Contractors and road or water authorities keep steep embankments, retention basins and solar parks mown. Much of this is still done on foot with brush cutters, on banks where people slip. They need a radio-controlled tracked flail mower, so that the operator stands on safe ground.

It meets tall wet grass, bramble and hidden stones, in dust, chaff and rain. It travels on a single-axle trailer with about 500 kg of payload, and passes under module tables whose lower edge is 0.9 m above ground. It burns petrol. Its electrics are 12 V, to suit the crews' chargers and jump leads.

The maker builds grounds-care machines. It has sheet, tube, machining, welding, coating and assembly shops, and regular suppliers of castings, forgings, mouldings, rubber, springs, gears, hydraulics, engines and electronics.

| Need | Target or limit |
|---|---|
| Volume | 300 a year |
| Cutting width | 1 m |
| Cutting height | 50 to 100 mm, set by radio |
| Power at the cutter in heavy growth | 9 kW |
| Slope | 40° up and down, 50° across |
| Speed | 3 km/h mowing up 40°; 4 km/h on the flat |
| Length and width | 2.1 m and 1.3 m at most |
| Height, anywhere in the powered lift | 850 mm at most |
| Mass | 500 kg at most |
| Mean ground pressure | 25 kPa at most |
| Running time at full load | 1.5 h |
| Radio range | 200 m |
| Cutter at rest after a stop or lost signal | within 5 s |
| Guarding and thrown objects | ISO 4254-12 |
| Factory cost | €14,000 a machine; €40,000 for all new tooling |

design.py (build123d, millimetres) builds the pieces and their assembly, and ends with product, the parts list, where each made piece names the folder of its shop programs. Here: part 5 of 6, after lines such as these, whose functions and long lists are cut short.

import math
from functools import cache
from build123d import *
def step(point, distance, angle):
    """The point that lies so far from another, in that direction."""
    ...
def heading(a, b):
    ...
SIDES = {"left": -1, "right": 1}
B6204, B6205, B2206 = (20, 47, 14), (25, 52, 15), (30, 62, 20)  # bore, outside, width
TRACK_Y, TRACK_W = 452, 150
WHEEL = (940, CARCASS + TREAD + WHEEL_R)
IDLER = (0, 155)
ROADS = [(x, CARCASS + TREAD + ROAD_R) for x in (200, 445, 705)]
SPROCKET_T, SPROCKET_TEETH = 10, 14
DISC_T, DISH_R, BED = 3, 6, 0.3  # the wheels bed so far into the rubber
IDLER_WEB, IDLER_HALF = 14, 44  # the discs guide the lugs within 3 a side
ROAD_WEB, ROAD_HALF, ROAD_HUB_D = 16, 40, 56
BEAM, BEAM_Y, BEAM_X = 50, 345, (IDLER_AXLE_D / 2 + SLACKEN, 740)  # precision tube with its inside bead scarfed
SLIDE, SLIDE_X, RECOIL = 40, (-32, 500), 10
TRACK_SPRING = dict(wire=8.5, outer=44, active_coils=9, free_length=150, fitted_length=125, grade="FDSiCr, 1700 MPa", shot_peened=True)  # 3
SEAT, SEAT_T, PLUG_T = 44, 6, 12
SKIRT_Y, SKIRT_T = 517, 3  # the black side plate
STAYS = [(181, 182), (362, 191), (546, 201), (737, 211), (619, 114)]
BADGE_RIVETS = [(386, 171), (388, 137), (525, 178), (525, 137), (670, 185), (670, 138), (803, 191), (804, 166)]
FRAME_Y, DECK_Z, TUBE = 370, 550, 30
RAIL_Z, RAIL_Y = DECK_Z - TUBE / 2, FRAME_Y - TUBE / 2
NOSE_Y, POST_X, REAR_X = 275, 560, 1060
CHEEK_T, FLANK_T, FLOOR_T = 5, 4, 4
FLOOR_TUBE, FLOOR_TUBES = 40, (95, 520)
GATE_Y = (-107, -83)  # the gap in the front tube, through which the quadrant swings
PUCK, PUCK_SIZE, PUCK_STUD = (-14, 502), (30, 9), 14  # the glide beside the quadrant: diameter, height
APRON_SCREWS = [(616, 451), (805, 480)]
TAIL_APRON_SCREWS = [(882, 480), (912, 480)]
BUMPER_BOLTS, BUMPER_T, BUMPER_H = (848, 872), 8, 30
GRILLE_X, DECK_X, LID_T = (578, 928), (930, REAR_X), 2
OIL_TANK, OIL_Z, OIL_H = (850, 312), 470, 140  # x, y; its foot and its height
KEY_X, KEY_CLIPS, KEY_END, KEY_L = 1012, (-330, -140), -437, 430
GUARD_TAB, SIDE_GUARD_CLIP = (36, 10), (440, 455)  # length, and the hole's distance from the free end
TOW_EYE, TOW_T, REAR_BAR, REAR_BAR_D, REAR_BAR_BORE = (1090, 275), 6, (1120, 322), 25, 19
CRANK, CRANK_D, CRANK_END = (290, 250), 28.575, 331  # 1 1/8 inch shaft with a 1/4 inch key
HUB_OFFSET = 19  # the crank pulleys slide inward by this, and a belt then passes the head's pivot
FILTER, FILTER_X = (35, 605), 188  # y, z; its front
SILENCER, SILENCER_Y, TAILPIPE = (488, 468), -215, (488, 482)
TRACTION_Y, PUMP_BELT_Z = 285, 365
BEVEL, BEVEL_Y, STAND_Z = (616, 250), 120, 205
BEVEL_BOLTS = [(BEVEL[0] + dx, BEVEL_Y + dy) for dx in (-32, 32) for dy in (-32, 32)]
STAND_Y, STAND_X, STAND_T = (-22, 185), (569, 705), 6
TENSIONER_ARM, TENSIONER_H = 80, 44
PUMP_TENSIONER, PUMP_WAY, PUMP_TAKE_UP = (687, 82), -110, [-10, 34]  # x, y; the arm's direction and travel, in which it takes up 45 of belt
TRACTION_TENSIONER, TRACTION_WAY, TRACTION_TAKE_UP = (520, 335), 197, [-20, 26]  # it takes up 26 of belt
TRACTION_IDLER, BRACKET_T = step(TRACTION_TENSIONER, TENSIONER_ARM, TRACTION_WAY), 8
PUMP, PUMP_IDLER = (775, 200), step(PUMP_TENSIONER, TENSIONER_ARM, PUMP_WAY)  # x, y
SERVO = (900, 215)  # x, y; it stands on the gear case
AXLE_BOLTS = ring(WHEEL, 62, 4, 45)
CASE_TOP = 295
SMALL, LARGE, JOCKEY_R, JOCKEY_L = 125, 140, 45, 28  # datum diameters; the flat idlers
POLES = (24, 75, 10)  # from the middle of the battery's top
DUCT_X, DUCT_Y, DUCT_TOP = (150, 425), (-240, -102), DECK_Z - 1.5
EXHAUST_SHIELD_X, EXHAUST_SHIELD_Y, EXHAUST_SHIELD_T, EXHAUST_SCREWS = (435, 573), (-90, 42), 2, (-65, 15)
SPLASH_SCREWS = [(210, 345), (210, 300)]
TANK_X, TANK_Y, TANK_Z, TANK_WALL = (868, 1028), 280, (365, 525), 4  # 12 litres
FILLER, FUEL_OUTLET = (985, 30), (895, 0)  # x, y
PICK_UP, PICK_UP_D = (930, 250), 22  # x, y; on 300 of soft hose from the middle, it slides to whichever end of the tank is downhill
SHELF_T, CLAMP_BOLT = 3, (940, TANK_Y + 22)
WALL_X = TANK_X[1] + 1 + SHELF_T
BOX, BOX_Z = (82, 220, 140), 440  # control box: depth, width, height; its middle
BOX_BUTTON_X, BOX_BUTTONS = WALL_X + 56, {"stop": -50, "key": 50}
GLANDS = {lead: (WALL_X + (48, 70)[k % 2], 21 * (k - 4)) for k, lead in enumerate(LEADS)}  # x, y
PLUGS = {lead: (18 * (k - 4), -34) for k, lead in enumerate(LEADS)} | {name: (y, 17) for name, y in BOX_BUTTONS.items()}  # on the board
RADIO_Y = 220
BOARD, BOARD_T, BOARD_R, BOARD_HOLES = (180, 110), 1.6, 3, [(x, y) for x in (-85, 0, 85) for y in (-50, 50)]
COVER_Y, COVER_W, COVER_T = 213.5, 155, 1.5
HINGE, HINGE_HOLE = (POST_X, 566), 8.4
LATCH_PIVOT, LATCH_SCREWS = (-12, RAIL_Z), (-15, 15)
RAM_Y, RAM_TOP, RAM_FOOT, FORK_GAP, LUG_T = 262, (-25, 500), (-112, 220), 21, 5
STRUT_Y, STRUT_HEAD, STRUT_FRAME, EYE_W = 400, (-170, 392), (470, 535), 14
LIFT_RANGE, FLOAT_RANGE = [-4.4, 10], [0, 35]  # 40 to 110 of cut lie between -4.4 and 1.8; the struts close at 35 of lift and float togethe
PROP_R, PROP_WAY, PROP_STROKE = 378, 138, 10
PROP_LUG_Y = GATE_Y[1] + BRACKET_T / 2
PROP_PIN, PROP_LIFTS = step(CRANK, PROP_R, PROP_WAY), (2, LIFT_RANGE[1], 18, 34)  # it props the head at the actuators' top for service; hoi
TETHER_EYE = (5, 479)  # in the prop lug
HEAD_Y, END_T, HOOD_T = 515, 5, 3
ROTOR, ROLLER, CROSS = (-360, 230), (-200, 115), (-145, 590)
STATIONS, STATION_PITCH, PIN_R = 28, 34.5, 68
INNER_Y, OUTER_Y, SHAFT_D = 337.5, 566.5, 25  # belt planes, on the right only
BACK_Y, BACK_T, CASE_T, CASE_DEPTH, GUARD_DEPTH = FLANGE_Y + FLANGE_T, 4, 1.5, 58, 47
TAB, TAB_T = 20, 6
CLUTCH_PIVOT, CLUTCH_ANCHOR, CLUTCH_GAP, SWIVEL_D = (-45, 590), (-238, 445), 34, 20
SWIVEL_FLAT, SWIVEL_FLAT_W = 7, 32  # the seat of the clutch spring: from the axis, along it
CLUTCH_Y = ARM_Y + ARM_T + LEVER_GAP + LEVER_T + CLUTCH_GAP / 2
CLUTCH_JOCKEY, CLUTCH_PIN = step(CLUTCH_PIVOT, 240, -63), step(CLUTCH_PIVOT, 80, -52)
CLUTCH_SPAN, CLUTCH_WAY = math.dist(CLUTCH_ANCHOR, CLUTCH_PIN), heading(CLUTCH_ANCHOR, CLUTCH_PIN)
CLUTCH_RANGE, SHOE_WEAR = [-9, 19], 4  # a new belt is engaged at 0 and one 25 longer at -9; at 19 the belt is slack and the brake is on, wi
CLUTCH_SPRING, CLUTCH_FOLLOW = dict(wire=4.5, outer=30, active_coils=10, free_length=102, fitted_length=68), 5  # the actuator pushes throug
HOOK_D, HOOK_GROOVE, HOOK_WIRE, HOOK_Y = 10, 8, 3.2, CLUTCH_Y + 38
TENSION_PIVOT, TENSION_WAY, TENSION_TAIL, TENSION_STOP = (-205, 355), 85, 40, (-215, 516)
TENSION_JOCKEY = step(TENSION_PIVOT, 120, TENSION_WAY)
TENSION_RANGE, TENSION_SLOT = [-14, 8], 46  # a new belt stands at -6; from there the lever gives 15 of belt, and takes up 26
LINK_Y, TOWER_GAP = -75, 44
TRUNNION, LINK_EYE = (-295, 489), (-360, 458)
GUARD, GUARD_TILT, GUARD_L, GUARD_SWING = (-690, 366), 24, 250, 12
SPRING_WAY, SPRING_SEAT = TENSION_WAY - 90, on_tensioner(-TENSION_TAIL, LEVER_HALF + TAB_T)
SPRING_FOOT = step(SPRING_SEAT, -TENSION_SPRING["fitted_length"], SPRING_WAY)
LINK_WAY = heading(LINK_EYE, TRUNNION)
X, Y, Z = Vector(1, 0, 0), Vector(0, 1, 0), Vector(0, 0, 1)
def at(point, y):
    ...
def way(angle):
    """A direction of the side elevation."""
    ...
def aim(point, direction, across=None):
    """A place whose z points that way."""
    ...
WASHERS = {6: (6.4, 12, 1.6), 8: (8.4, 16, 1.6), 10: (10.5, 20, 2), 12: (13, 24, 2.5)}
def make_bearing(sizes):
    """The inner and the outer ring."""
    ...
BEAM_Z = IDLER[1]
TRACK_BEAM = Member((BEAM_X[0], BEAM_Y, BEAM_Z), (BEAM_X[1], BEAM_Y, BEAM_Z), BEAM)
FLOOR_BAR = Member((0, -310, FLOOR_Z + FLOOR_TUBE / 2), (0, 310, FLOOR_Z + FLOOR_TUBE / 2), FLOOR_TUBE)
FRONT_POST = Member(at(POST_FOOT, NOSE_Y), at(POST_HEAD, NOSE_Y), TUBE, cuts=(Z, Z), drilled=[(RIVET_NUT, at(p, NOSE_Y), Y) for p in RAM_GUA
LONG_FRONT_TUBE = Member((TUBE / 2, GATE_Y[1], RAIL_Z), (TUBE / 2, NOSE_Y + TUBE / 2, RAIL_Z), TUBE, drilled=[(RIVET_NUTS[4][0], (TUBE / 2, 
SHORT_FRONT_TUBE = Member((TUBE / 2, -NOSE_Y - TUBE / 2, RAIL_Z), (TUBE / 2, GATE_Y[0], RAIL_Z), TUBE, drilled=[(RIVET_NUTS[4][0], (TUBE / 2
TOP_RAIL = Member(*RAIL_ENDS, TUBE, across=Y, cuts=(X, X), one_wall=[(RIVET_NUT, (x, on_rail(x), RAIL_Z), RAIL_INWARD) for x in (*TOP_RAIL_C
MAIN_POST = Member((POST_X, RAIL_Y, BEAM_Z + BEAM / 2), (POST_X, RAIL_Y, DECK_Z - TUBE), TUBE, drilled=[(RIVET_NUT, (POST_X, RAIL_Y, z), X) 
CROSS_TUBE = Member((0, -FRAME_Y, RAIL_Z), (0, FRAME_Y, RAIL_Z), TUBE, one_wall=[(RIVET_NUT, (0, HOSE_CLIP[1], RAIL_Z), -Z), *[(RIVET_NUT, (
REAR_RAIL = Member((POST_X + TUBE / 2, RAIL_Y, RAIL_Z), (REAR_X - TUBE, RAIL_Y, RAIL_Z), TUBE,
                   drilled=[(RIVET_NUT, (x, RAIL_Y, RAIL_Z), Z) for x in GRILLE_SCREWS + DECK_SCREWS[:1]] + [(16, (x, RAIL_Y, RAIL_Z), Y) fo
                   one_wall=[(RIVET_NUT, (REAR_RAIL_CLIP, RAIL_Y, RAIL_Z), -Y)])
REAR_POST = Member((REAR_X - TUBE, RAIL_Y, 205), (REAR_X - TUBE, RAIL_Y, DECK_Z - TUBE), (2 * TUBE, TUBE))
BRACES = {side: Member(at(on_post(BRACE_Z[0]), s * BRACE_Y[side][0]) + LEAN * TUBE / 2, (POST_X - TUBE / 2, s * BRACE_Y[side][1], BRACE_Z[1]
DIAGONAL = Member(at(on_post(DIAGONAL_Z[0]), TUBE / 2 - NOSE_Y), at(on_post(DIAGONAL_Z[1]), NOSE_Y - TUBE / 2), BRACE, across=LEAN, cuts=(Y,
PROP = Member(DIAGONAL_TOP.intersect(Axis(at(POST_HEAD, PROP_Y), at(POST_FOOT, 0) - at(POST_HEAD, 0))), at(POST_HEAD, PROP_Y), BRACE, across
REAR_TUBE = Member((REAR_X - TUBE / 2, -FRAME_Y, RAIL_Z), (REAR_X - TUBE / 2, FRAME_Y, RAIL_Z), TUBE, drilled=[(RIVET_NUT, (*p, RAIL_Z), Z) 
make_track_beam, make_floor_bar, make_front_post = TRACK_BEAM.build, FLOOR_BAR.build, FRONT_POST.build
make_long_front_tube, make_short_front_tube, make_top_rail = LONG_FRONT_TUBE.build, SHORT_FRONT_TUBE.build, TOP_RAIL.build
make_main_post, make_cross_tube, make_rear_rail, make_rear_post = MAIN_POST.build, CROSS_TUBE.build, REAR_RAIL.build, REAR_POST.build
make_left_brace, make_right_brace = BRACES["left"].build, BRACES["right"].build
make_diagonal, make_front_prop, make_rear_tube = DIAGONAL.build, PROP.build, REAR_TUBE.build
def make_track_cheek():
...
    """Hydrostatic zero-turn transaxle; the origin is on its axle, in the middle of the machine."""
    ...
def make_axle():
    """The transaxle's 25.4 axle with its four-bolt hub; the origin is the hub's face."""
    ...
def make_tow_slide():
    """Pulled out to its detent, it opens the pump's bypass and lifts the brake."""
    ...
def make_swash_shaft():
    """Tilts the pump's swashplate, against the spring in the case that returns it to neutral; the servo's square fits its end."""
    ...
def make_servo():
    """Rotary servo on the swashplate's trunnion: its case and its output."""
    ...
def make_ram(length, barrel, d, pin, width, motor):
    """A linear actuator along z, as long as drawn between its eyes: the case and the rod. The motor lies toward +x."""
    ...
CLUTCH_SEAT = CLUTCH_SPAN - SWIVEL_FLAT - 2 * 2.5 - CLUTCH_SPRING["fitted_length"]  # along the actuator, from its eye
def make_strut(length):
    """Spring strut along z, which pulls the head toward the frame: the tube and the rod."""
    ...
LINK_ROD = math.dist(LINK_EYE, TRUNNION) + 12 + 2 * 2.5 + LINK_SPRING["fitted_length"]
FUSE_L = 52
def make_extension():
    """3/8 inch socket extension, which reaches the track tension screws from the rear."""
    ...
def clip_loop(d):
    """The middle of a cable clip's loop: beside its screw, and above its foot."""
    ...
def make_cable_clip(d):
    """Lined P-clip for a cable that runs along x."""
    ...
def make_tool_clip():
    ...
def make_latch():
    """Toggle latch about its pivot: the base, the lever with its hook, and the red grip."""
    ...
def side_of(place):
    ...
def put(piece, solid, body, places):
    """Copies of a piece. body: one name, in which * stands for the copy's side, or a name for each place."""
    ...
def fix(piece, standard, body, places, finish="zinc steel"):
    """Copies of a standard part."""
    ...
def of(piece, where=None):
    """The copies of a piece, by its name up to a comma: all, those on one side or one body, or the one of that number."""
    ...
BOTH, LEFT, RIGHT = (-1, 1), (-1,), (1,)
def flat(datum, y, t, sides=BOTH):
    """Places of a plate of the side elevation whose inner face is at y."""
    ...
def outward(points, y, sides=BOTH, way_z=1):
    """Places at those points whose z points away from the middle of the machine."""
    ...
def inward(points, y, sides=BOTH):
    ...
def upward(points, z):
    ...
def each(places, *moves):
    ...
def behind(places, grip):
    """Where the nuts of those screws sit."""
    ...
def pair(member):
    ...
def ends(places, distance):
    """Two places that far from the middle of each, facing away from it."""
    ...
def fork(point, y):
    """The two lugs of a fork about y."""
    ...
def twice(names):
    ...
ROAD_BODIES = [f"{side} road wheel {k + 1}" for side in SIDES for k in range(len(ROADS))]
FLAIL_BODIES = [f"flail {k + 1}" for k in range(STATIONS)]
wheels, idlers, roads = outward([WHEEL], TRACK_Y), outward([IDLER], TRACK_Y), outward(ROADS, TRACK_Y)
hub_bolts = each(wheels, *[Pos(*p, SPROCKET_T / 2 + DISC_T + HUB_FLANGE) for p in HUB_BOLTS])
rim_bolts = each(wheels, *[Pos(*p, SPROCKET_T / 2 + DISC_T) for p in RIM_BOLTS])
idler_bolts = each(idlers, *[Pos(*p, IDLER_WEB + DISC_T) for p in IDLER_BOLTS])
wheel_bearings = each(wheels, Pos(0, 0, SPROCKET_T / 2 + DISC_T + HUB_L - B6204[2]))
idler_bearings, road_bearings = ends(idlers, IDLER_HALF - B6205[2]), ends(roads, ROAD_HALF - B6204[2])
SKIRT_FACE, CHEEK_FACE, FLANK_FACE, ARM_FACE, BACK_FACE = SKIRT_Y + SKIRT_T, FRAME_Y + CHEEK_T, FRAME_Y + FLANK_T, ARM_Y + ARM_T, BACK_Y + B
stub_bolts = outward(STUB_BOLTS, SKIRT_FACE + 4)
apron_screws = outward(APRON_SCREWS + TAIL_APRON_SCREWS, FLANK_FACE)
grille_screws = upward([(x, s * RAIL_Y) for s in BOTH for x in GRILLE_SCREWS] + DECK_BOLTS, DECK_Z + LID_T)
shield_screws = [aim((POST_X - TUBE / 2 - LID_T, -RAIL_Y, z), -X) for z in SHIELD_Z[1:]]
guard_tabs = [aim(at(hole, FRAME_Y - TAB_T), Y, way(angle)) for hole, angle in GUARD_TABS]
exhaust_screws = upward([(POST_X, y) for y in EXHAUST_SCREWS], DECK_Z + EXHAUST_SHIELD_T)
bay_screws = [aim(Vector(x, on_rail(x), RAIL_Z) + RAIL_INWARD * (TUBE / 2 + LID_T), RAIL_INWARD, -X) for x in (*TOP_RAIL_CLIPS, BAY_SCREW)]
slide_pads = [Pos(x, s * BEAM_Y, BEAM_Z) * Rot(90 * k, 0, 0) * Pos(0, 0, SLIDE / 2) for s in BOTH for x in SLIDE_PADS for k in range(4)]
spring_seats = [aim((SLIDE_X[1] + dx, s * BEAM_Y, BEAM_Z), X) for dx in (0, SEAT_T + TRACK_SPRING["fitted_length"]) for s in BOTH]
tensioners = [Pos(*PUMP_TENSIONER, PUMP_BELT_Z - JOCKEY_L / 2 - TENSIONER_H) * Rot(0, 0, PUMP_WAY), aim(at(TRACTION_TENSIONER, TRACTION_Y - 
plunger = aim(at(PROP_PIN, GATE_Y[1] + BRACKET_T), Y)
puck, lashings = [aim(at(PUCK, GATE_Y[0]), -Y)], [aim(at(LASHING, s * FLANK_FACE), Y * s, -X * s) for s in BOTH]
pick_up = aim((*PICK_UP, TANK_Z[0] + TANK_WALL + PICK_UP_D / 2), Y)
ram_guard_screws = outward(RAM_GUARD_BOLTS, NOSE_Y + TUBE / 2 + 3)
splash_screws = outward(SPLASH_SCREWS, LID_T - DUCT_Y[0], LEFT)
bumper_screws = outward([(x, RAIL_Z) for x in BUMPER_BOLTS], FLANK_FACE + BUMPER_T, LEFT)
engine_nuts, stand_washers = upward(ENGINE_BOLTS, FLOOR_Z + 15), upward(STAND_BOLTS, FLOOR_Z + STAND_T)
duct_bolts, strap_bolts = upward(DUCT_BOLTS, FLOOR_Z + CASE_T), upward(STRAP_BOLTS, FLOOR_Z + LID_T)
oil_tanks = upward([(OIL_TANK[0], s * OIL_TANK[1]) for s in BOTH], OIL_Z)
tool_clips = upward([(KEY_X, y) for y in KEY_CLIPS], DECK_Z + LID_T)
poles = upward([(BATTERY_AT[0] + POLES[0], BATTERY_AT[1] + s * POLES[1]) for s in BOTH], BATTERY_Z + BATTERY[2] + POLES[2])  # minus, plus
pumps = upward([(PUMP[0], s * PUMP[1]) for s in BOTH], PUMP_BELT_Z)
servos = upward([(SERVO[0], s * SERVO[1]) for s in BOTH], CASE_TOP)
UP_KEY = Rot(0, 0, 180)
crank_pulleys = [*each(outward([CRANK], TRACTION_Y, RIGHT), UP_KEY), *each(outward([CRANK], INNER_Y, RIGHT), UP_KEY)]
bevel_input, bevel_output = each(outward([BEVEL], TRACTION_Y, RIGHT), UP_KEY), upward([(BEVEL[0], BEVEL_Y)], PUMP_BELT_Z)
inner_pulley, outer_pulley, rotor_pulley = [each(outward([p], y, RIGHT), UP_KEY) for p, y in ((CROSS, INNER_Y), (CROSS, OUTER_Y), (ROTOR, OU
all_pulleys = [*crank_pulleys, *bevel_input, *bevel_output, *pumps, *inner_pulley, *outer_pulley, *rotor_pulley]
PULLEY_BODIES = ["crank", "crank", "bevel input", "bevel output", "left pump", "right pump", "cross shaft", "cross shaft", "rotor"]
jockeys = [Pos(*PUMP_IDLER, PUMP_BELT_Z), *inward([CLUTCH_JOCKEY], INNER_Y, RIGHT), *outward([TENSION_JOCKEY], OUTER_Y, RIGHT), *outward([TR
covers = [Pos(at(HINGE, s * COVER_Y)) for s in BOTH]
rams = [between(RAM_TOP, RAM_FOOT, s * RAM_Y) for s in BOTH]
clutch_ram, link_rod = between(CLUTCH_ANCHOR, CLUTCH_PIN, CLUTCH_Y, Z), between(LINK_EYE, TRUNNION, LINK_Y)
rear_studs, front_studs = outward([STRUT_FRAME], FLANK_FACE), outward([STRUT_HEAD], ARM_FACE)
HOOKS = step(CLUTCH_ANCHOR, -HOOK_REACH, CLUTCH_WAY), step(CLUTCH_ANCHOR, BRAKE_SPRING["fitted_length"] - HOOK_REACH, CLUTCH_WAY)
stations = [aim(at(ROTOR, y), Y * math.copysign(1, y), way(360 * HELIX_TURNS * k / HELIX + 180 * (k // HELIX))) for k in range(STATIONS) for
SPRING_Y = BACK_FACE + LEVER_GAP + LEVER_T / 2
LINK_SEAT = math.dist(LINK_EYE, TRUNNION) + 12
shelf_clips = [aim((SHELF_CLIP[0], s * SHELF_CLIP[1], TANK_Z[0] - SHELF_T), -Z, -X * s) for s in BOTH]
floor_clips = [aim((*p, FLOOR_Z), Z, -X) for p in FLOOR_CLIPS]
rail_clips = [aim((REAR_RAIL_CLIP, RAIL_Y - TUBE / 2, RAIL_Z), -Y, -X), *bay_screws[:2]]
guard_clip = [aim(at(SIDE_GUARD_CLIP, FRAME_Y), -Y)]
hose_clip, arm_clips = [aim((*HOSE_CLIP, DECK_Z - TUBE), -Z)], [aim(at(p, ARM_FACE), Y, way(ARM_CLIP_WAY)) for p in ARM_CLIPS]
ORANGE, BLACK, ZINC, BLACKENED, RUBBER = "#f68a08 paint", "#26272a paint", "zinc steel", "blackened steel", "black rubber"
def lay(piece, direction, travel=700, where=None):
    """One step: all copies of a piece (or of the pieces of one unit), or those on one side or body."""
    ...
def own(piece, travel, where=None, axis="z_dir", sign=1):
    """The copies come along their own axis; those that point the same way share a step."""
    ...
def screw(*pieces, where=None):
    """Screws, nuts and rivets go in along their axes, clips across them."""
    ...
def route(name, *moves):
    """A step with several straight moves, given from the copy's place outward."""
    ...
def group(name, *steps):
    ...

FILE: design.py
def finishing_steps():
    steps = group("control box", lay("Control box", X), lay("Relay board", X, 90), screw("Board screw", "Cable gland"), lay("Stop button", Z, 50), lay("Key switch", Z, 50),
                  *[route(nut, -Z * 45, X * 60) for nut in of("Switch nut")]) + lay("@control box", X, 100)
    steps += lay("Radio receiver", X, 100) + screw("Wall nut") + lay("Box lid", X, 20) + screw("Lid screw")
    steps += group("grille", lay("Grille", Z), lay("Grille rib", -Z, 40)) + lay("@grille", Z, 110)
    steps += group("deck", lay("Rear deck", Z), lay("Tool clip", Z, 20), screw("Clip screw", "Clip nut")) + lay("@deck", Z, 80) + screw("Deck screw") + lay("Socket extension", -Y, 450) + lay("Fuel cap", Z, 30)
    for n, side in enumerate(SIDES, 1):
        steps += group(f"{side} cover", lay("Cover shell", Z, where=side), lay("Cover cheek", -Z, 130, side), lay("Cover sill", -Z, 30, side), screw("Cover rivet", where=side), lay("Keeper", -X, 20, side), screw("Keeper screw", "Keeper nut", where=side))
        steps += lay(f"@{side} cover", Z, 150) + own(f"Hinge pin-{n}", 185, sign=-1) + screw("Hinge clip", where=side) + lay(["Latch base", "Latch lever", "Latch grip"], -X, 40, side)
    return steps + screw("Latch screw")


# ---- Joints
def hinge(name, on, point, y=0, axis=Y, **more):
    """A hinge that moves the body of the same name, unless moves says otherwise."""
    return {"name": name, "type": "hinge", "on": on, "moves": name, "at": list(at(point, y) if len(point) == 2 else point), "axis": list(axis), **more}


def slide(name, on, point, y, axis, travel, **more):
    return {**hinge(name, on, point, y, axis, range=travel, **more), "type": "slide"}


def loop(a, b, point, y):
    return {"between": [a, b], "at": list(at(point, y)), "axis": list(Y)}


def belted(follower, driver, wheel, driving_wheel, belt, **more):
    return {"follows": follower, "drive": driver, "between": [wheel, driving_wheel], "belt": belt, **more}


COVER_OPEN = 126
JOINTS, LOOPS, COUPLES, STOPS, DRIVES, SPRINGS = [], [], [], [], [], []
for n, (side, s) in enumerate(SIDES.items(), 1):
    wheel, track, case = f"{side} drive wheel", f"Track-{n}", f"{side.title()} transaxle-1"
    JOINTS += [
        hinge(wheel, "frame", WHEEL, s * HUB_FACE, -Y),
        slide(f"{side} idler slide", "frame", (200, BEAM_Z), s * BEAM_Y, X, [0, RECOIL]),
        hinge(f"{side} idler", f"{side} idler slide", IDLER, s * TRACK_Y, -Y),
        *[hinge(f"{side} road wheel {k}", "frame", road, s * TRACK_Y, -Y) for k, road in enumerate(ROADS, 1)],
        hinge(f"{side} pump", "frame", (PUMP[0], s * PUMP[1], PUMP_BELT_Z - 40), axis=Z),
        hinge(f"{side} swashplate", "frame", (SERVO[0], s * SERVO[1], CASE_TOP), axis=Z, range=[-17, 17]),
        slide(f"{side} tow slide", "frame", (WHEEL[0] + TOW_SLIDE[0] - 10, WHEEL[1] + TOW_SLIDE[2]), s * TOW_SLIDE[1], X, [0, TOW_STROKE], holds_by=[case, f"Tow slide-{n}"]),
        hinge(f"{side} lift actuator", "frame", RAM_TOP, s * RAM_Y),
        slide(f"{side} lift rod", f"{side} lift actuator", step(RAM_TOP, 170, heading(RAM_TOP, RAM_FOOT)), s * RAM_Y, way(heading(RAM_TOP, RAM_FOOT)), [-69, 31]),
        hinge(f"{side} strut rod", "frame", STRUT_FRAME, s * STRUT_Y),
        slide(f"{side} strut tube", f"{side} strut rod", step(STRUT_HEAD, 440, heading(STRUT_HEAD, STRUT_FRAME)), s * STRUT_Y, way(heading(STRUT_HEAD, STRUT_FRAME)), [-28, 172]),
        hinge(f"{side} latch", "frame", LATCH_PIVOT, s * COVER_Y, -Y, range=[0, 20], holds_by=[f"Latch base-{n}", f"Latch lever-{n}"]),
        hinge(f"{side} cover", "frame", HINGE, s * COVER_Y, range=[0, COVER_OPEN], after={f"{side} latch": 20}, holds_by="hand"),  # a flap: shut, it is latched; open, it lies past centre on the grille
    ]
    LOOPS += [loop(f"{side} lift rod", "cradle", RAM_FOOT, s * RAM_Y), loop(f"{side} strut tube", "head", STRUT_HEAD, s * STRUT_Y)]
    COUPLES += [
        belted(f"{side} idler", wheel, f"Idler disc-{2 * n}", f"Sprocket-{n}", track),
        *[belted(body, wheel, f"Road disc-{2 * k + 1 - n}", f"Drive disc-{2 * n}", track) for k, body in enumerate(ROAD_BODIES, 1) if body.startswith(side)],
        belted(f"{side} pump", "bevel output", f"Pump drive pulley-{n + 2}", "Pump drive pulley-2", "Pump belt-1"),
    ]
    STOPS += [
        {"joint": f"{side} idler slide", "at": RECOIL, "between": [f"Spring seat-{n}", f"Spring stop-{n}"]},
        {"joint": f"{side} idler slide", "at": 0, "between": [f"Idler disc-{2 * n}", track]},
        {"joint": f"{side} cover", "at": 0, "between": [f"Cover shell-{n}", ("Short front tube-1", "Long front tube-1")[n - 1]]},
        {"joint": f"{side} cover", "at": COVER_OPEN, "between": [f"Cover shell-{n}", "Grille-1"]},
    ]
    DRIVES += [
        {"joint": wheel, "by": [case, f"Drive axle-{n}"], "rated": 474, "peak": 474, "speed": 500, "brake": True},  # 5 km/h at the track's cords
        {"joint": f"{side} swashplate", "by": [f"Swash servo-{n}", f"Servo output-{n}"], "rated": 10, "peak": 20, "speed": 60},
    ]
    SPRINGS += [{"copy": f"Track spring-{n}", "from": [f"{side} idler slide", [SLIDE_X[1] + SEAT_T, s * BEAM_Y, BEAM_Z]], "to": ["frame", [SLIDE_X[1] + SEAT_T + TRACK_SPRING["fitted_length"], s * BEAM_Y, BEAM_Z]]}]

JOINTS += [
    hinge("crank", "frame", CRANK, 220),
    hinge("bevel input", "frame", BEVEL, TRACTION_Y - 40),
    hinge("bevel output", "frame", (BEVEL[0], BEVEL_Y, PUMP_BELT_Z - 40), axis=Z),
    hinge("pump tensioner", "frame", (*PUMP_TENSIONER, PUMP_BELT_Z - 21), axis=Z, range=PUMP_TAKE_UP, holds_by=["Tensioner base-1", "Tensioner arm-1"]),
    hinge("pump jockey", "pump tensioner", (*PUMP_IDLER, PUMP_BELT_Z), axis=Z),
    hinge("traction tensioner", "frame", TRACTION_TENSIONER, TRACTION_Y - 21, -Y, range=TRACTION_TAKE_UP, holds_by=["Tensioner base-2", "Tensioner arm-2"]),
    hinge("traction jockey", "traction tensioner", TRACTION_IDLER, TRACTION_Y),
    hinge("lift", "frame", CRANK, moves="cradle", range=LIFT_RANGE, after={"float": 0}),
    # The struts take a third of the head's weight, and less as it rises, so that it falls back from any height on the rated slopes; their pull is not among the springs
    hinge("float", "cradle", CRANK, moves="head", range=FLOAT_RANGE, after={"lift": 0}, holds_by="load"),
    slide("prop pin", "frame", PROP_PIN, GATE_Y[1], -Y, [0, PROP_STROKE], after={"lift": LIFT_RANGE[1], "float": 0}, holds_by=["Prop plunger-1", "Prop pin-1"]),
    hinge("cross shaft", "head", CROSS, sum(CROSS_TUBE_Y) / 2),
    hinge("rotor", "head", ROTOR),
    hinge("roller", "head", ROLLER, axis=-Y),
    *[hinge(body, "rotor", tuple((station * Pos(PIN_R, 0, 0)).position), holds_by="load", slack=True) for body, station in zip(FLAIL_BODIES, stations)],
    hinge("clutch", "head", CLUTCH_PIVOT, ARM_FACE + 26, moves="clutch lever", range=CLUTCH_RANGE, after={"clutch link": 0, "lift": 0, "float": 0}),
    hinge("clutch jockey", "clutch lever", CLUTCH_JOCKEY, INNER_Y),
    hinge("clutch actuator", "head", CLUTCH_ANCHOR, CLUTCH_Y),
    slide("clutch rod", "clutch actuator", step(CLUTCH_ANCHOR, 115, CLUTCH_WAY), CLUTCH_Y, way(CLUTCH_WAY), [-37, 13]),
    slide("clutch link", "clutch rod", CLUTCH_PIN, CLUTCH_Y, way(CLUTCH_WAY), [0, CLUTCH_FOLLOW], moves="clutch swivel", after={"clutch": 0}),
    hinge("tension lever", "head", TENSION_PIVOT, BACK_FACE + 26, -Y, range=TENSION_RANGE),
    hinge("tension jockey", "tension lever", TENSION_JOCKEY, OUTER_Y),
    hinge("skids", "head", ROLLER, axis=-Y, moves="guard", range=[0, GUARD_SWING], after={"lift": 5, "float": 0}, holds_by="load"),  # they hang down to the ground, which lifts them
    hinge("trunnion", "head", TRUNNION, LINK_Y),
    slide("spring rod", "trunnion", TRUNNION, LINK_Y, -way(LINK_WAY), [0, 82]),
]
LOOPS += [loop("clutch swivel", "clutch lever", CLUTCH_PIN, CLUTCH_Y), loop("spring rod", "guard", LINK_EYE, LINK_Y)]
COUPLES += [
    belted("bevel input", "crank", "Pump drive pulley-1", "Crank pulley-1", "Traction belt-1"),
    belted("traction jockey", "crank", "Jockey wheel-4", "Crank pulley-1", "Traction belt-1", crossed=True),
    {"follows": "bevel output", "drive": "bevel input", "ratio": 1, "between": ["Bevel output shaft-1", "Bevel input shaft-1"], "unit": True},
    belted("pump jockey", "bevel output", "Jockey wheel-1", "Pump drive pulley-2", "Pump belt-1", crossed=True),
    belted("cross shaft", "crank", "Large pulley-1", "Crank pulley-2", "Engine belt-1"),
    belted("clutch jockey", "crank", "Jockey wheel-2", "Crank pulley-2", "Engine belt-1", crossed=True),
    belted("rotor", "cross shaft", "Large pulley-2", "Small pulley-1", "Rotor belt-1"),
    belted("tension jockey", "cross shaft", "Jockey wheel-3", "Small pulley-1", "Rotor belt-1", crossed=True),
]
STOPS += [
    {"joint": "float", "at": 0, "between": ["Buffer-1", "Cradle tube-1"]},
    *[{"joint": "skids", "at": angle, "between": ["Skid plate-1", "Slot bush-1"]} for angle in (0, GUARD_SWING)],
    {"joint": "tension lever", "at": TENSION_RANGE[0], "between": ["Tension jockey screw, thread lock-1", "Backplate-1"]},
    {"joint": "tension lever", "at": TENSION_RANGE[1], "between": ["Tension lever-1", "Jockey spacer-2"]},
    {"joint": "clutch", "at": CLUTCH_RANGE[1], "between": ["Brake shoe-1", "Large pulley-1"]},
    {"joint": "clutch link", "at": CLUTCH_FOLLOW, "between": ["Clutch swivel-1", "Clutch nut-1"]},
]
DRIVES += [
    {"joint": "crank", "by": ["Engine-1", "Crankshaft-1"], "rated": 41, "peak": 46, "speed": 21600},
    {"joint": "lift", "by": ["Lift actuator-1", "Lift rod-1"], "rated": 1850, "peak": 1850, "speed": 2, "brake": True},  # two self-locking actuators of 2500 N on an arm of 370; "by" names one of them
    {"joint": "clutch", "by": ["Clutch actuator-1", "Clutch rod-1"], "rated": 90, "peak": 90, "speed": 6},  # 1200 N on an arm of 75, cut off at 850 N; without power the brake spring takes the lever back in 0.3 s
]
SPRINGS += [
    {"copy": "Tension spring-1", "from": ["head", list(at(SPRING_FOOT, SPRING_Y))], "to": ["tension lever", list(at(SPRING_SEAT, SPRING_Y))]},
    {"copy": "Brake spring-1", "from": ["head", list(at(HOOKS[0], HOOK_Y))], "to": ["clutch swivel", list(at(HOOKS[1], HOOK_Y))]},
    {"copy": "Clutch spring-1", "from": ["clutch rod", list((clutch_ram * Pos(0, 0, CLUTCH_SEAT + 2.5)).position)], "to": ["clutch swivel", list((clutch_ram * Pos(0, 0, CLUTCH_SPAN - SWIVEL_FLAT - 2.5)).position)]},
    {"copy": "Link spring-1", "from": ["trunnion", list((link_rod * Pos(0, 0, LINK_SEAT + 2.5)).position)], "to": ["spring rod", list((link_rod * Pos(0, 0, LINK_ROD - 2.5)).position)]},
]


# ---- Cables and hoses
def cable(d, *stops, finish=RUBBER):
    """Straight runs from stop to stop, with wide bends between them. A stop lies on the frame, or on the body that it names."""
    spots, bodies = [Vector(*stop[:3]) for stop in stops], [stop[3] if len(stop) > 3 else "frame" for stop in stops]
    runs = [b - a for a, b in zip(spots, spots[1:])]
    room = [run.length * (0.95 if k in (0, len(runs) - 1) else 0.48) for k, run in enumerate(runs)]
    bends = [0, *[min(before, after, 4 * d) for before, after in zip(room, room[1:])], 0]
    through = [[bodies[end], list(spots[end] + run.normalized() * bends[end] * sign), list(run.normalized())] for k, run in enumerate(runs) for end, sign in ((k, 1), (k + 1, -1))]
    return {"d": d, "finish": finish, "through": through}


def plug(name, aside=0):
    """The mouth of a socket on the board."""
    return WALL_X + 10 + BOARD_T + 13, PLUGS[name][0] + aside, BOX_Z + PLUGS[name][1]


def lead(name, drop):
    """From a socket on the board, down through its gland to that height."""
    x, y = GLANDS[name]
    return [plug(name), (x, y, plug(name)[2]), (x, y, drop)]


def beyond(point, move):
    return tuple(Vector(point) + Vector(move))


def clipped(place, d, body="frame", lower=0):
    """The two stops of a straight run through a clip of that size, from the rear forward."""
    side, up = clip_loop(d)
    return sorted([(*(place * Pos(along, side + lower, up)).position, body) for along in (-36, 36)], reverse=True)


def ram_socket(s):
    """The way into the inner side of a lift actuator's gear case."""
    place = rams[s > 0] * Pos(14, 0, 43)
    return [(*(place.position - Y * s * out), f"{side_of(place)} lift actuator") for out in (85, 20)]


def right_rails(lower):
    """The way that two cables share: under the tank's shelf, along the rear rail and under the cross tube."""
    shelf, rear = clipped(shelf_clips[1], 14, lower=-lower), clipped(rail_clips[0], 14, lower=lower)
    return [shelf[0], beyond(shelf[1][:3], -X * (50 - lower)), (790 - 2 * lower, 326 - 1.5 * lower, 508 - 2 * lower), *rear, (POST_X, 326 + lower, 505 - lower)]


RED = "#c0281e plastic"
BUTTON_WIRES = {"stop": (-2, 2), "key": (-3.75, -1.25, 1.25, 3.75)}
STARTER, EARTH, ENGINE_SOCKET = [point for _, point in ENGINE_TERMINALS.values()]
MINUS, PLUS = [pole.position - Z * POLES[2] / 2 for pole in poles]
FUSE, BRAKE = poles[1].position + Z * 10, (WHEEL[0] + 30, WHEEL[1] + 10)
CLUTCH_SOCKET = [(*(clutch_ram * Pos(x, 0, 37)).position, "clutch actuator") for x in (75, 38)]
CABLES = [
    cable(8, beyond(PLUS, Y * 7), beyond(PLUS, Y * 55), (570, -50, 250), beyond(STARTER, X * 50), STARTER, finish=RED),
    cable(8, beyond(MINUS, -X * 7), beyond(MINUS, (-50, 0, 12)), (575, -200, 315), (520, -40, 275), beyond(EARTH, X * 60), EARTH),
    cable(8, *lead("supply", 308), (800, -46, 322), beyond(FUSE, X * (FUSE_L + 45)), beyond(FUSE, X * FUSE_L)),  # two cores; the minus one runs on to its pole
    cable(4, beyond(FUSE, (40, -11, 0)), beyond(MINUS, X * 40), beyond(MINUS, X * 7)),
    cable(6, *lead("engine", 310), (760, -24, 310), (600, -24, 310), beyond(ENGINE_SOCKET, X * 70), ENGINE_SOCKET),
    cable(5, *lead("brakes", 280), (BRAKE[0], -50, BRAKE[1] + 12), (BRAKE[0], -BRAKE_Y, BRAKE[1] + 12)),
    cable(5, (BRAKE[0], -BRAKE_Y, BRAKE[1] - 12), (BRAKE[0], BRAKE_Y, BRAKE[1] - 12)),
    cable(7, *lead("receiver", 315), (WALL_X + 28, RADIO_Y, 315), (WALL_X + 28, RADIO_Y, BOX_Z - 50)),
    *[cable(5, *lead(f"{side} servo", 292), (SERVO[0] + 135, s * SERVO[1], 305), (SERVO[0] + 72, s * SERVO[1], CASE_TOP + 25)) for side, s in SIDES.items()],
    cable(7, *lead("left lift", 312), (1000, -300, 345), *clipped(shelf_clips[0], 7), (790, -320, 325), (720, -311, 200), (560, -305, 166), (490, -300, 163), *[p for place in floor_clips for p in clipped(place, 7)],
          (125, -243, 166), (40, -235, 260), (-10, -165, 400), *ram_socket(-1)),
    cable(7, *lead("right lift", 302), (1030, 130, 305), (1025, 220, 345), (1000, 324, 352), *right_rails(-3.5), *clipped(rail_clips[1], 7), *clipped(rail_clips[2], 7), (70, 200, 460), (5, 175, 445), *ram_socket(1)),
    cable(7, *lead("clutch", 280), (1040, 300, 290), (985, 312, 335), *right_rails(3.5), (520, 338, 492), *clipped(guard_clip[0], 7), (345, 358, 430), (290, 367, 385),
          *[p for place in arm_clips for p in clipped(place, 7, "head")], (-175, 370, 665, "head"), (-220, 380, 610, "head"), *CLUTCH_SOCKET),
    *[cable(2, plug(name, aside), (BOX_BUTTON_X, y + aside, plug(name)[2]), (BOX_BUTTON_X, y + aside, BOX_Z + BOX[2] / 2 - 42), finish=RED) for name, y in BOX_BUTTONS.items() for aside in BUTTON_WIRES[name]],
    cable(11, (FUEL_OUTLET[0] - 24, FUEL_OUTLET[1], TANK_Z[1] + 8), (820, FUEL_OUTLET[1], TANK_Z[1] + 8), (800, 150, 512), (740, 236, 506), (660, 236, 506), *clipped(hose_clip[0], 11),
          (CRANK[0] + FUEL_INLET[0], 245, CRANK[1] + FUEL_INLET[2]), beyond(at(CRANK, 0), FUEL_INLET)),  # NBR fuel hose; its clamps are left off
    cable(7, (*FUEL_OUTLET, TANK_Z[1] - 26), (*FUEL_OUTLET, 440), (920, 110, pick_up.position.Z), (PICK_UP[0], 180, pick_up.position.Z), beyond(pick_up.position, -Y * (PICK_UP_D / 2 + 6))),  # soft FKM hose in the tank
    cable(5, (LINK_EYE[0] + 6, LINK_Y, LINK_EYE[1] - 8, "guard"), (-305, LINK_Y, 432, "head"), (-240, LINK_Y, 442, "head"), (PROP_PIN[0] - 17, PROP_LUG_Y, TETHER_EYE[1])),  # the guard's tether: shock cord, 340 free, from its link through the tower to the prop lug's eye; its hooks are left off
    *[cable(12, (OIL_TANK[0], s * OIL_TANK[1], OIL_Z - 20), (OIL_TANK[0], s * OIL_TANK[1], 415), (OIL_TANK[0], s * OIL_PORT_Y, 350), (OIL_TANK[0], s * OIL_PORT_Y, CASE_TOP + 15)) for s in BOTH],  # NBR oil hoses; their clamps are left off
]


if __name__ == "__main__":
    jockey_sleeve, jockey_wheel = make_jockey()
    tensioner_base, tensioner_arm = make_tensioner()
    plunger_body, plunger_pin = make_plunger()
    servo_case, servo_output = make_servo()
    latch_base, latch_lever, latch_grip = make_latch()
    lift_case, lift_rod = make_ram(math.dist(RAM_TOP, RAM_FOOT), 178, 40, 10, FORK_GAP - 1, 38)

    clutch_case, _ = make_ram(CLUTCH_SPAN, 130, 32, 12, EYE_W, 26)
    strut_tube, strut_rod = make_strut(math.dist(STRUT_HEAD, STRUT_FRAME))
    assembly = Compound(children=[
        *put("Floor", make_floor(), "frame", [Pos()]),  # Floor
        *put("Floor bar", make_floor_bar(), "frame", [Pos(x, 0, 0) * FLOOR_BAR.place for x in FLOOR_TUBES]),  # Floor bar
        *put("Track beam", make_track_beam(), "frame", pair(TRACK_BEAM)),  # Track beam
        *put("Beam plug", make_beam_plug(), "frame", [aim((BEAM_X[1], s * BEAM_Y, BEAM_Z), X) for s in BOTH]),  # Beam plug
        *put("Track cheek", make_track_cheek(), "frame", flat(CRANK, FRAME_Y, CHEEK_T)),  # Track cheek
        *put("Stay", make_stay(), "frame", outward(STAYS, CHEEK_FACE)),  # Stay
        *put("Front post", make_front_post(), "frame", pair(FRONT_POST)),  # Front post
        *put("Main post", make_main_post(), "frame", pair(MAIN_POST)),  # Main post
        *put("Rear post", make_rear_post(), "frame", pair(REAR_POST)),  # Rear post
        *put("Left brace", make_left_brace(), "frame", [BRACES["left"].place]),  # Left brace
        *put("Right brace", make_right_brace(), "frame", [BRACES["right"].place]),  # Right brace
        *put("Diagonal", make_diagonal(), "frame", [DIAGONAL.place]),  # Diagonal
        *put("Front prop", make_front_prop(), "frame", [PROP.place]),  # Front prop
        *put("Long front tube", make_long_front_tube(), "frame", [LONG_FRONT_TUBE.place]),  # Long front tube
        *put("Short front tube", make_short_front_tube(), "frame", [SHORT_FRONT_TUBE.place]),  # Short front tube
        *put("Top rail", make_top_rail(), "frame", pair(TOP_RAIL)),  # Top rail
        *put("Cross tube", make_cross_tube(), "frame", [Pos(POST_X, 0, 0) * CROSS_TUBE.place]),  # Cross tube
        *put("Rear rail", make_rear_rail(), "frame", pair(REAR_RAIL)),  # Rear rail
        *put("Rear tube", make_rear_tube(), "frame", [REAR_TUBE.place]),  # Rear tube
        *put("Flank", make_flank(), "frame", flat(STRUT_FRAME, FRAME_Y, FLANK_T)),  # Flank
        *put("Flank gusset", make_flank_gusset(), "frame", [Pos(0, 0, DECK_Z - 6) * Rot(90 - 90 * s, 0, 0) for s in BOTH]),  # Flank gusset
        *put("Oil bracket", make_oil_bracket(), "frame", [tank * Rot(0, 0, 90 - 90 * s) for tank, s in zip(oil_tanks, BOTH)]),  # Oil bracket
        *put("Tank shelf", make_tank_shelf(), "frame", [Pos(WALL_X, 0, TANK_Z[0] - SHELF_T)]),  # Tank shelf
        *put("Ram lug", make_ram_lug(), "frame", fork(RAM_TOP, -RAM_Y) + fork(RAM_TOP, RAM_Y)),  # Ram lug
        *put("Hinge lug", make_hinge_lug(), "frame", each(covers, *[Pos(0, s * (HINGE_SPAN - LUG_T) / 2, 0) for s in BOTH])),  # Hinge lug
        *put("Rear strut stud", make_rear_strut_stud(), "frame", rear_studs),  # Rear strut stud
        *put("Prop lug", make_prop_lug(), "frame", [Pos(at(PROP_PIN, PROP_LUG_Y))]),  # Prop lug
        *put("Prop plunger", plunger_body, "frame", [plunger]),  # Prop plunger
        *put("Prop pin", plunger_pin, "prop pin", [plunger]),  # Prop pin
        *put("Gate lug", make_gate_lug(), "frame", [Pos(at(PUCK, GATE_Y[0] - LUG_T / 2))]),  # Gate lug
        *put("Guide puck", make_guide_puck(), "frame", puck),  # Guide puck
        *fix("Puck nut", "ISO10511 M8", "frame", each(puck, Pos(0, 0, LUG_T))),  # Puck nut
        *put("Lashing ring", make_lashing_ring(), "frame", lashings),  # Lashing ring
        *fix("Lashing screw", "ISO4017 M6x16", "frame", each(lashings, Pos(0, 0, 2.5))),  # Lashing screw
        *fix("Lashing nut", "ISO10511 M6", "frame", behind(lashings, FLANK_T)),  # Lashing nut
        *put("Tensioner bracket", make_tensioner_bracket(), "frame", [Pos(tensioners[1].position - Y * BRACKET_T / 2)]),  # Tensioner bracket
        *put("Tow eye", make_tow_eye(), "frame", flat(TOW_EYE, RAIL_Y, 0)),  # Tow eye
        *put("Rear bar", make_rear_bar(), "frame", inward([REAR_BAR], RAIL_Y + TOW_T / 2, LEFT)),  # Rear bar
        *put("Bar plug", make_tube_plug(REAR_BAR_D, REAR_BAR_BORE), "frame", outward([REAR_BAR], RAIL_Y + TOW_T / 2)),  # Bar plug
        *put("Apron", make_apron(), "frame", flat(APRON_SCREWS[0], FRAME_Y - LID_T, LID_T)),  # Apron
        *put("Tail apron", make_tail_apron(), "frame", flat(TAIL_APRON_SCREWS[0], FRAME_Y - LID_T, LID_T)),  # Tail apron
        *fix("Apron screw", "ISO7380 M6x16", "frame", apron_screws),  # Apron screw
        *fix("Apron nut", "ISO10511 M6", "frame", behind(apron_screws, FLANK_T + LID_T)),  # Apron nut
        *put("Grille", make_grille(), "frame", [Pos(0, 0, DECK_Z)]),  # Grille
        *put("Grille rib", make_grille_rib(), "frame", [Pos(sum(GRILLE_X) / 2, 0, DECK_Z)]),  # Grille rib
        *put("Rear deck", make_rear_deck(), "frame", [Pos(0, 0, DECK_Z)]),  # Rear deck
        *fix("Deck screw, thread lock", "ISO7380 M6x16", "frame", grille_screws),  # Deck screw, thread lock
        *put("Bumper", make_bumper(), "frame", [Pos(0, 0, RAIL_Z)]),  # Bumper
        *fix("Bumper screw", "ISO4017 M6x20", "frame", bumper_screws),  # Bumper screw
        *fix("Bumper nut", "ISO10511 M6", "frame", behind(bumper_screws, FLANK_T + BUMPER_T)),  # Bumper nut
        *put("Heat shield", make_heat_shield(), "frame", [Pos(POST_X - TUBE / 2 - LID_T, 0, 0)]),  # Heat shield
        *fix("Shield screw, thread lock", "ISO7380 M6x16", "frame", shield_screws),  # Shield screw, thread lock
        *put("Guard tab", make_guard_tab(), "frame", guard_tabs),  # Guard tab
        *put("Side guard", make_side_guard(), "frame", flat(SIDE_GUARD_CLIP, FRAME_Y, LID_T, RIGHT)),  # Side guard
        *fix("Side guard screw, thread lock", "ISO7380 M6x10", "frame", each(guard_tabs, Pos(0, 0, TAB_T + LID_T))),  # Side guard screw, thread lock
        *put("Bay panel", make_bay_panel(), "frame", [bay_screws[2] * Pos(0, 0, -LID_T) * Rot(0, 0, 180)]),  # Bay panel
        *fix("Bay screw, thread lock", "ISO7380 M6x16", "frame", each(bay_screws[:2], Pos(0, 0, 2)) + bay_screws[2:]),  # Bay screw, thread lock
        *put("Exhaust shield", make_exhaust_shield(), "frame", [Pos(0, 0, DECK_Z)]),  # Exhaust shield
        *fix("Exhaust screw, thread lock", "ISO7380 M6x16", "frame", exhaust_screws),  # Exhaust screw, thread lock
        *put("Ram guard", make_ram_guard(), "frame", flat(RAM_TOP, NOSE_Y + TUBE / 2, 3)),  # Ram guard
        *fix("Ram guard screw, thread lock", "ISO7380 M6x16", "frame", ram_guard_screws),  # Ram guard screw, thread lock
        *put("Rivet nut", make_rivet_nut(6), "frame", each(grille_screws + shield_screws + bay_screws, Pos(0, 0, -LID_T)) + each(ram_guard_screws, Pos(0, 0, -3)) + each(exhaust_screws, Pos(0, 0, -EXHAUST_SHIELD_T)) + rail_clips[:1] + hose_clip),  # Rivet nut
        *put("Tool clip", make_tool_clip(), "frame", tool_clips),  # Tool clip
        *fix("Clip screw", "ISO7380 M5x12", "frame", each(tool_clips, Pos(0, 0, 3))),  # Clip screw
        *fix("Clip nut", "ISO10511 M5", "frame", behind(tool_clips, LID_T)),  # Clip nut
        *put("Socket extension", make_extension(), "frame", [aim((KEY_X, KEY_END, DECK_Z + LID_T + 17), Y)]),  # Socket extension
        *put("Cable clip", make_cable_clip(7), ["frame"] * 6 + ["head"] * 2, [shelf_clips[0], *floor_clips, *rail_clips[1:], *guard_clip, *arm_clips]),  # Cable clip
        *put("Twin clip", make_cable_clip(14), "frame", [shelf_clips[1], rail_clips[0]]),  # Twin clip
        *put("Hose clip", make_cable_clip(11), "frame", hose_clip),  # Hose clip
        *fix("Cable clip screw", "ISO4017 M6x16", "frame", each(shelf_clips + floor_clips + guard_clip, Pos(0, 0, 2))),  # Cable clip screw
        *fix("Cable clip nut", "ISO10511 M6", "frame", behind(shelf_clips, SHELF_T) + behind(floor_clips, FLOOR_T) + behind(guard_clip, LID_T)),  # Cable clip nut
        *fix("Rail clip screw, thread lock", "ISO7380 M6x12", "frame", each(rail_clips[:1] + hose_clip, Pos(0, 0, 2))),  # Rail clip screw, thread lock
        *fix("Arm clip screw, thread lock", "ISO7380 M6x10", "head", each(arm_clips, Pos(0, 0, 2))),  # Arm clip screw, thread lock

        *put("Track", make_track(), "frame", [Pos(0, s * TRACK_Y, 0) * Rot(90, 0, 0) for s in BOTH]),  # Track
        *put("Left transaxle", make_transaxle(-1), "frame", [Pos(at(WHEEL, 0))]),  # Left transaxle
        *put("Right transaxle", make_transaxle(1), "frame", [Pos(at(WHEEL, 0))]),  # Right transaxle
        *put("Drive axle", make_axle(), "* drive wheel", outward([WHEEL], HUB_FACE)),  # Drive axle
        *put("Pump shaft", make_pump_shaft(), "* pump", pumps),  # Pump shaft
        *fix("Transaxle screw, thread lock", "ISO4017 M10x16", "frame", outward(AXLE_BOLTS, CHEEK_FACE)),  # Transaxle screw, thread lock
        *put("Swash shaft", make_swash_shaft(), "* swashplate", servos),  # Swash shaft
        *put("Tow slide", make_tow_slide(), "* tow slide", [aim(at(WHEEL, 0) + (TOW_SLIDE[0], s * TOW_SLIDE[1], TOW_SLIDE[2]), X) for s in BOTH]),  # Tow slide
        *put("Swash servo", servo_case, "frame", servos),  # Swash servo
        *put("Servo output", servo_output, "* swashplate", servos),  # Servo output
        *fix("Servo screw, thread lock", "ISO4017 M6x16", "frame", each(servos, *[Pos(0, y, 5) for y in SERVO_SCREWS])),  # Servo screw, thread lock
        *put("Sprocket", make_sprocket(), "* drive wheel", wheels),  # Sprocket
        *put("Drive disc", make_drive_disc(), "* drive wheel", ends(wheels, SPROCKET_T / 2 + DISC_T)),  # Drive disc
        *fix("Rim screw", "ISO4017 M8x30", "* drive wheel", rim_bolts),  # Rim screw
        *fix("Rim nut", "ISO10511 M8", "* drive wheel", behind(rim_bolts, SPROCKET_T + 2 * DISC_T)),  # Rim nut
        *put("Wheel hub", make_wheel_hub(), "* drive wheel", each(wheels, Pos(0, 0, SPROCKET_T / 2 + DISC_T))),  # Wheel hub
        *fix("Hub screw, thread lock", "ISO4017 M10x35", "* drive wheel", hub_bolts),  # Hub screw, thread lock
        *put("Wheel bearing inner ring", make_bearing(B6204)[0], "frame", wheel_bearings + road_bearings),  # Wheel bearing inner ring
        *put("Wheel bearing outer ring", make_bearing(B6204)[1], ["left drive wheel", "right drive wheel", *twice(ROAD_BODIES)], wheel_bearings + road_bearings),  # Wheel bearing outer ring
        *put("Stub axle", make_stub_axle(), ["frame", "frame", "head", "head"], inward([WHEEL], SKIRT_FACE) + inward([ROLLER], HEAD_Y)),  # Stub axle
        *put("Stub flange", make_stub_flange(), "frame", flat(WHEEL, SKIRT_FACE, 4)),  # Stub flange
        *fix("Stub screw, thread lock", "ISO4017 M12x20", "frame", outward([WHEEL], SKIRT_FACE + 4)),  # Stub screw, thread lock
        *fix("Stub flange screw", "ISO4017 M8x20", "frame", stub_bolts),  # Stub flange screw
        *fix("Stub flange nut", "ISO10511 M8", "frame", behind(stub_bolts, SKIRT_T + 4)),  # Stub flange nut
        *put("Road hub", make_road_hub(), ROAD_BODIES, roads),  # Road hub
        *put("Road disc", make_road_disc(), twice(ROAD_BODIES), ends(roads, ROAD_WEB + DISC_T)),  # Road disc
        *put("Road axle", make_road_axle(), "frame", roads),  # Road axle
        *put("Inner axle spacer", make_inner_axle_spacer(), "frame", behind(roads, ROAD_HALF)),  # Inner axle spacer
        *put("Outer axle spacer", make_outer_axle_spacer(), "frame", each(roads, Pos(0, 0, ROAD_HALF))),  # Outer axle spacer
        *fix("Inner axle screw, thread lock", "ISO4017 M10x20", "frame", inward(ROADS, FRAME_Y)),  # Inner axle screw, thread lock
        *fix("Outer axle screw, thread lock", "ISO4017 M10x20", "frame", outward(ROADS, SKIRT_FACE)),  # Outer axle screw, thread lock
        *put("Idler slide", make_idler_slide(), "* idler slide", pair(IDLER_SLIDE)),  # Idler slide
        *put("Idler axle", make_idler_axle(), "* idler slide", outward([IDLER], BEAM_Y)),  # Idler axle
        *put("Slide pad", make_slide_pad(), "* idler slide", slide_pads),  # Slide pad
        *put("Spring seat", make_spring_seat(), ["left idler slide", "right idler slide", "frame", "frame"], spring_seats),  # Spring seat
        *put("Spring stop", make_spring_stop(), "frame", behind(spring_seats[2:], 0)),  # Spring stop
        *put("Track spring", make_track_spring(), "frame", [aim((SLIDE_X[1] + SEAT_T, s * BEAM_Y, BEAM_Z), X) for s in BOTH]),  # Track spring
        *fix("Tension screw", "ISO4017 M16x140", "frame", [aim((SLIDE_X[1] + 2 * SEAT_T + TRACK_SPRING["fitted_length"] + 140, s * BEAM_Y, BEAM_Z), X) for s in BOTH]),  # Tension screw
        *fix("Tension lock nut", "ISO4035 M16", "frame", [aim((BEAM_X[1] + PLUG_T, s * BEAM_Y, BEAM_Z), X) for s in BOTH]),  # Tension lock nut
        *put("Idler hub", make_idler_hub(), "* idler", idlers),  # Idler hub
        *put("Idler disc", make_idler_disc(), "* idler", ends(idlers, IDLER_WEB + DISC_T)),  # Idler disc
        *fix("Idler screw", "ISO4017 M8x45", "* idler", idler_bolts),  # Idler screw
        *fix("Idler nut", "ISO10511 M8", "* idler", behind(idler_bolts, 2 * (IDLER_WEB + DISC_T))),  # Idler nut
        *put("Idler bearing inner ring", make_bearing(B6205)[0], "* idler slide", idler_bearings),  # Idler bearing inner ring
        *put("Idler bearing outer ring", make_bearing(B6205)[1], "* idler", idler_bearings),  # Idler bearing outer ring
        *put("Idler spacer", make_idler_spacer(), "* idler slide", each(idlers, Pos(0, 0, B6205[2] - IDLER_HALF))),  # Idler spacer
        *put("Idler cap", make_idler_cap(), "* idler slide", each(idlers, Pos(0, 0, IDLER_HALF))),  # Idler cap
        *fix("Idler cap screw, thread lock", "ISO4017 M10x20", "* idler slide", each(idlers, Pos(0, 0, IDLER_HALF + 7))),  # Idler cap screw, thread lock
        *put("Left side plate", make_left_side_plate(), "frame", flat(WHEEL, SKIRT_Y, 0, LEFT)),  # Left side plate
        *put("Right side plate", make_right_side_plate(), "frame", flat(WHEEL, SKIRT_Y, 0, RIGHT)),  # Right side plate
        *fix("Side plate screw, thread lock", "ISO4017 M8x16", "frame", outward(STAYS, SKIRT_FACE)),  # Side plate screw, thread lock
        *put("Name plate", make_name_plate(), "frame", flat(WHEEL, SKIRT_FACE, LID_T)),  # Name plate
        *fix("Name plate rivet", "RIVET 5x5", "frame", outward(BADGE_RIVETS, SKIRT_FACE + LID_T)),  # Name plate rivet

        *put("Engine", make_engine(), "frame", [Pos(at(CRANK, 0))]),  # Engine
        *put("Engine shroud", make_engine_shroud(), "frame", [Pos(at(CRANK, 0))]),  # Engine shroud
        *put("Engine controls", make_engine_controls(), "frame", [Pos(CRANK[0] - 45, -62, CRANK[1] + 190)]),  # Engine controls
        *put("Valve cover", make_valve_cover(), "frame", [Pos(at(CRANK, 0)) * cylinder_plane(*c).offset(235).location for c in CYLINDERS]),  # Valve cover
        *put("Air filter", make_air_filter(), "frame", [Pos(CRANK[0], 0, CRANK[1] + 235)]),  # Air filter
        *put("Filter clamp", make_filter_clamp(), "frame", [aim((FILTER_X + 22, *FILTER), X, Y + Z * 0.8)]),  # Filter clamp
        *put("Silencer", make_silencer(), "frame", [Pos(at(SILENCER, SILENCER_Y))]),  # Silencer
        *put("Crankshaft", make_crankshaft(), "crank", each(outward([CRANK], 0, RIGHT), UP_KEY)),  # Crankshaft
        *fix("Engine screw", "ISO4017 M10x35", "frame", behind(engine_nuts, 15 + FLOOR_T)),  # Engine screw
        *fix("Engine nut", "ISO10511 M10", "frame", engine_nuts),  # Engine nut
        *put("Tailpipe", make_tailpipe(), "frame", [aim(at(TAILPIPE, SILENCER_Y + 15), -Y)]),  # Tailpipe
        *fix("Tailpipe screw", "ISO4017 M6x12", "frame", [Pos(at(TAILPIPE, SILENCER_Y - 10) + Z * 28)]),  # Tailpipe screw
        *fix("Tailpipe nut", "ISO4035 M6", "frame", [Pos(at(TAILPIPE, SILENCER_Y - 10) + Z * 23)]),  # Tailpipe nut
        *put("Air duct", make_air_duct(), "frame", [Pos()]),  # Air duct
        *put("Duct wall", make_duct_wall(), "frame", [Pos(at(CRANK, DUCT_Y[1]))]),  # Duct wall
        *put("Duct lid", make_duct_lid(), "frame", [Pos(0, 0, DUCT_TOP)]),  # Duct lid
        *fix("Floor screw", "ISO4017 M6x16", "frame", duct_bolts + strap_bolts),  # Floor screw
        *fix("Floor nut", "ISO10511 M6", "frame", behind(duct_bolts, CASE_T + FLOOR_T) + behind(strap_bolts, LID_T + FLOOR_T)),  # Floor nut
        *put("Splash plate", make_splash_plate(), "frame", flat(SPLASH_SCREWS[0], -DUCT_Y[0], LID_T, LEFT)),  # Splash plate
        *fix("Splash screw", "ISO7380 M6x12", "frame", splash_screws),  # Splash screw
        *fix("Splash nut", "ISO10511 M6", "frame", behind(splash_screws, CASE_T + LID_T)),  # Splash nut
        *put("Gearbox stand", make_gearbox_stand(), "frame", [Pos(STAND_AT)]),  # Gearbox stand
        *fix("Stand screw", "ISO4017 M8x25", "frame", behind(stand_washers, STAND_T + FLOOR_T)),  # Stand screw
        *fix("Stand washer", "ISO7089 M8", "frame", stand_washers),  # Stand washer
        *fix("Stand nut", "ISO10511 M8", "frame", each(stand_washers, Pos(0, 0, WASHERS[8][2]))),  # Stand nut
        *put("Bevel box", make_bevel_box(), "frame", [Pos(at(BEVEL, BEVEL_Y))]),  # Bevel box
        *put("Bevel input shaft", make_bevel_shaft(TRACTION_Y - BEVEL_Y, far=True), "bevel input", bevel_input),  # Bevel input shaft
        *put("Bevel output shaft", make_bevel_shaft(PUMP_BELT_Z - BEVEL[1]), "bevel output", bevel_output),  # Bevel output shaft
        *fix("Bevel box screw, thread lock", "ISO4017 M8x16", "frame", behind(upward(BEVEL_BOLTS, STAND_Z), STAND_T)),  # Bevel box screw, thread lock
        *put("Jockey post", make_jockey_post(), "frame", upward([PUMP_TENSIONER], STAND_Z)),  # Jockey post
        *fix("Post washer", "ISO7089 M10", "frame", behind(upward([PUMP_TENSIONER], STAND_Z), STAND_T)),  # Post washer
        *fix("Post screw, thread lock", "ISO4017 M10x20", "frame", behind(upward([PUMP_TENSIONER], STAND_Z), STAND_T + WASHERS[10][2])),  # Post screw, thread lock
        *put("Crank pulley", make_pulley(SMALL, CRANK_D, CRANK_KEY, HUB_OFFSET), "crank", crank_pulleys),  # Crank pulley
        *put("Pump drive pulley", make_pulley(SMALL, SMALL_D, SMALL_KEY), PULLEY_BODIES[2:6], all_pulleys[2:6]),  # Pump drive pulley
        *put("Large pulley", make_pulley(LARGE, SHAFT_D, (KEY[0], 3)), ["cross shaft", "rotor"], inner_pulley + rotor_pulley),  # Large pulley
        *put("Small pulley", make_pulley(SMALL, SHAFT_D, (KEY[0], 3)), "cross shaft", outer_pulley),  # Small pulley
        *fix("Pulley set screw, thread lock", "ISO4026 M8x10", PULLEY_BODIES, [place * aim((0, d / 2 + 10, -HUB_OFFSET * (d == CRANK_D)), Y) for place, d in zip(all_pulleys, [CRANK_D] * 2 + [SMALL_D] * 4 + [SHAFT_D] * 3)]),  # Pulley set screw, thread lock
        *put("Key", make_key(), PULLEY_BODIES[6:], each(all_pulleys[6:], aim((SHAFT_D / 2 - KEY_DEPTH, 0, 0), X, Z))),  # Key
        *put("Tensioner base", tensioner_base, "frame", tensioners),  # Tensioner base
        *put("Tensioner arm", tensioner_arm, ["pump tensioner", "traction tensioner"], tensioners),  # Tensioner arm
        *fix("Tensioner screw, thread lock", "ISO4762 M10x45", "frame", each(tensioners, Pos(0, 0, TENSIONER_H - 10))),  # Tensioner screw, thread lock
        *put("Jockey sleeve", jockey_sleeve, ["pump tensioner", "clutch lever", "tension lever", "traction tensioner"], jockeys),  # Jockey sleeve
        *put("Jockey wheel", jockey_wheel, ["pump jockey", "clutch jockey", "tension jockey", "traction jockey"], jockeys),  # Jockey wheel
        *fix("Jockey screw, thread lock", "ISO4017 M10x40", ["pump tensioner", "traction tensioner"], each(jockeys[::3], Pos(0, 0, JOCKEY_L / 2))),  # Jockey screw, thread lock
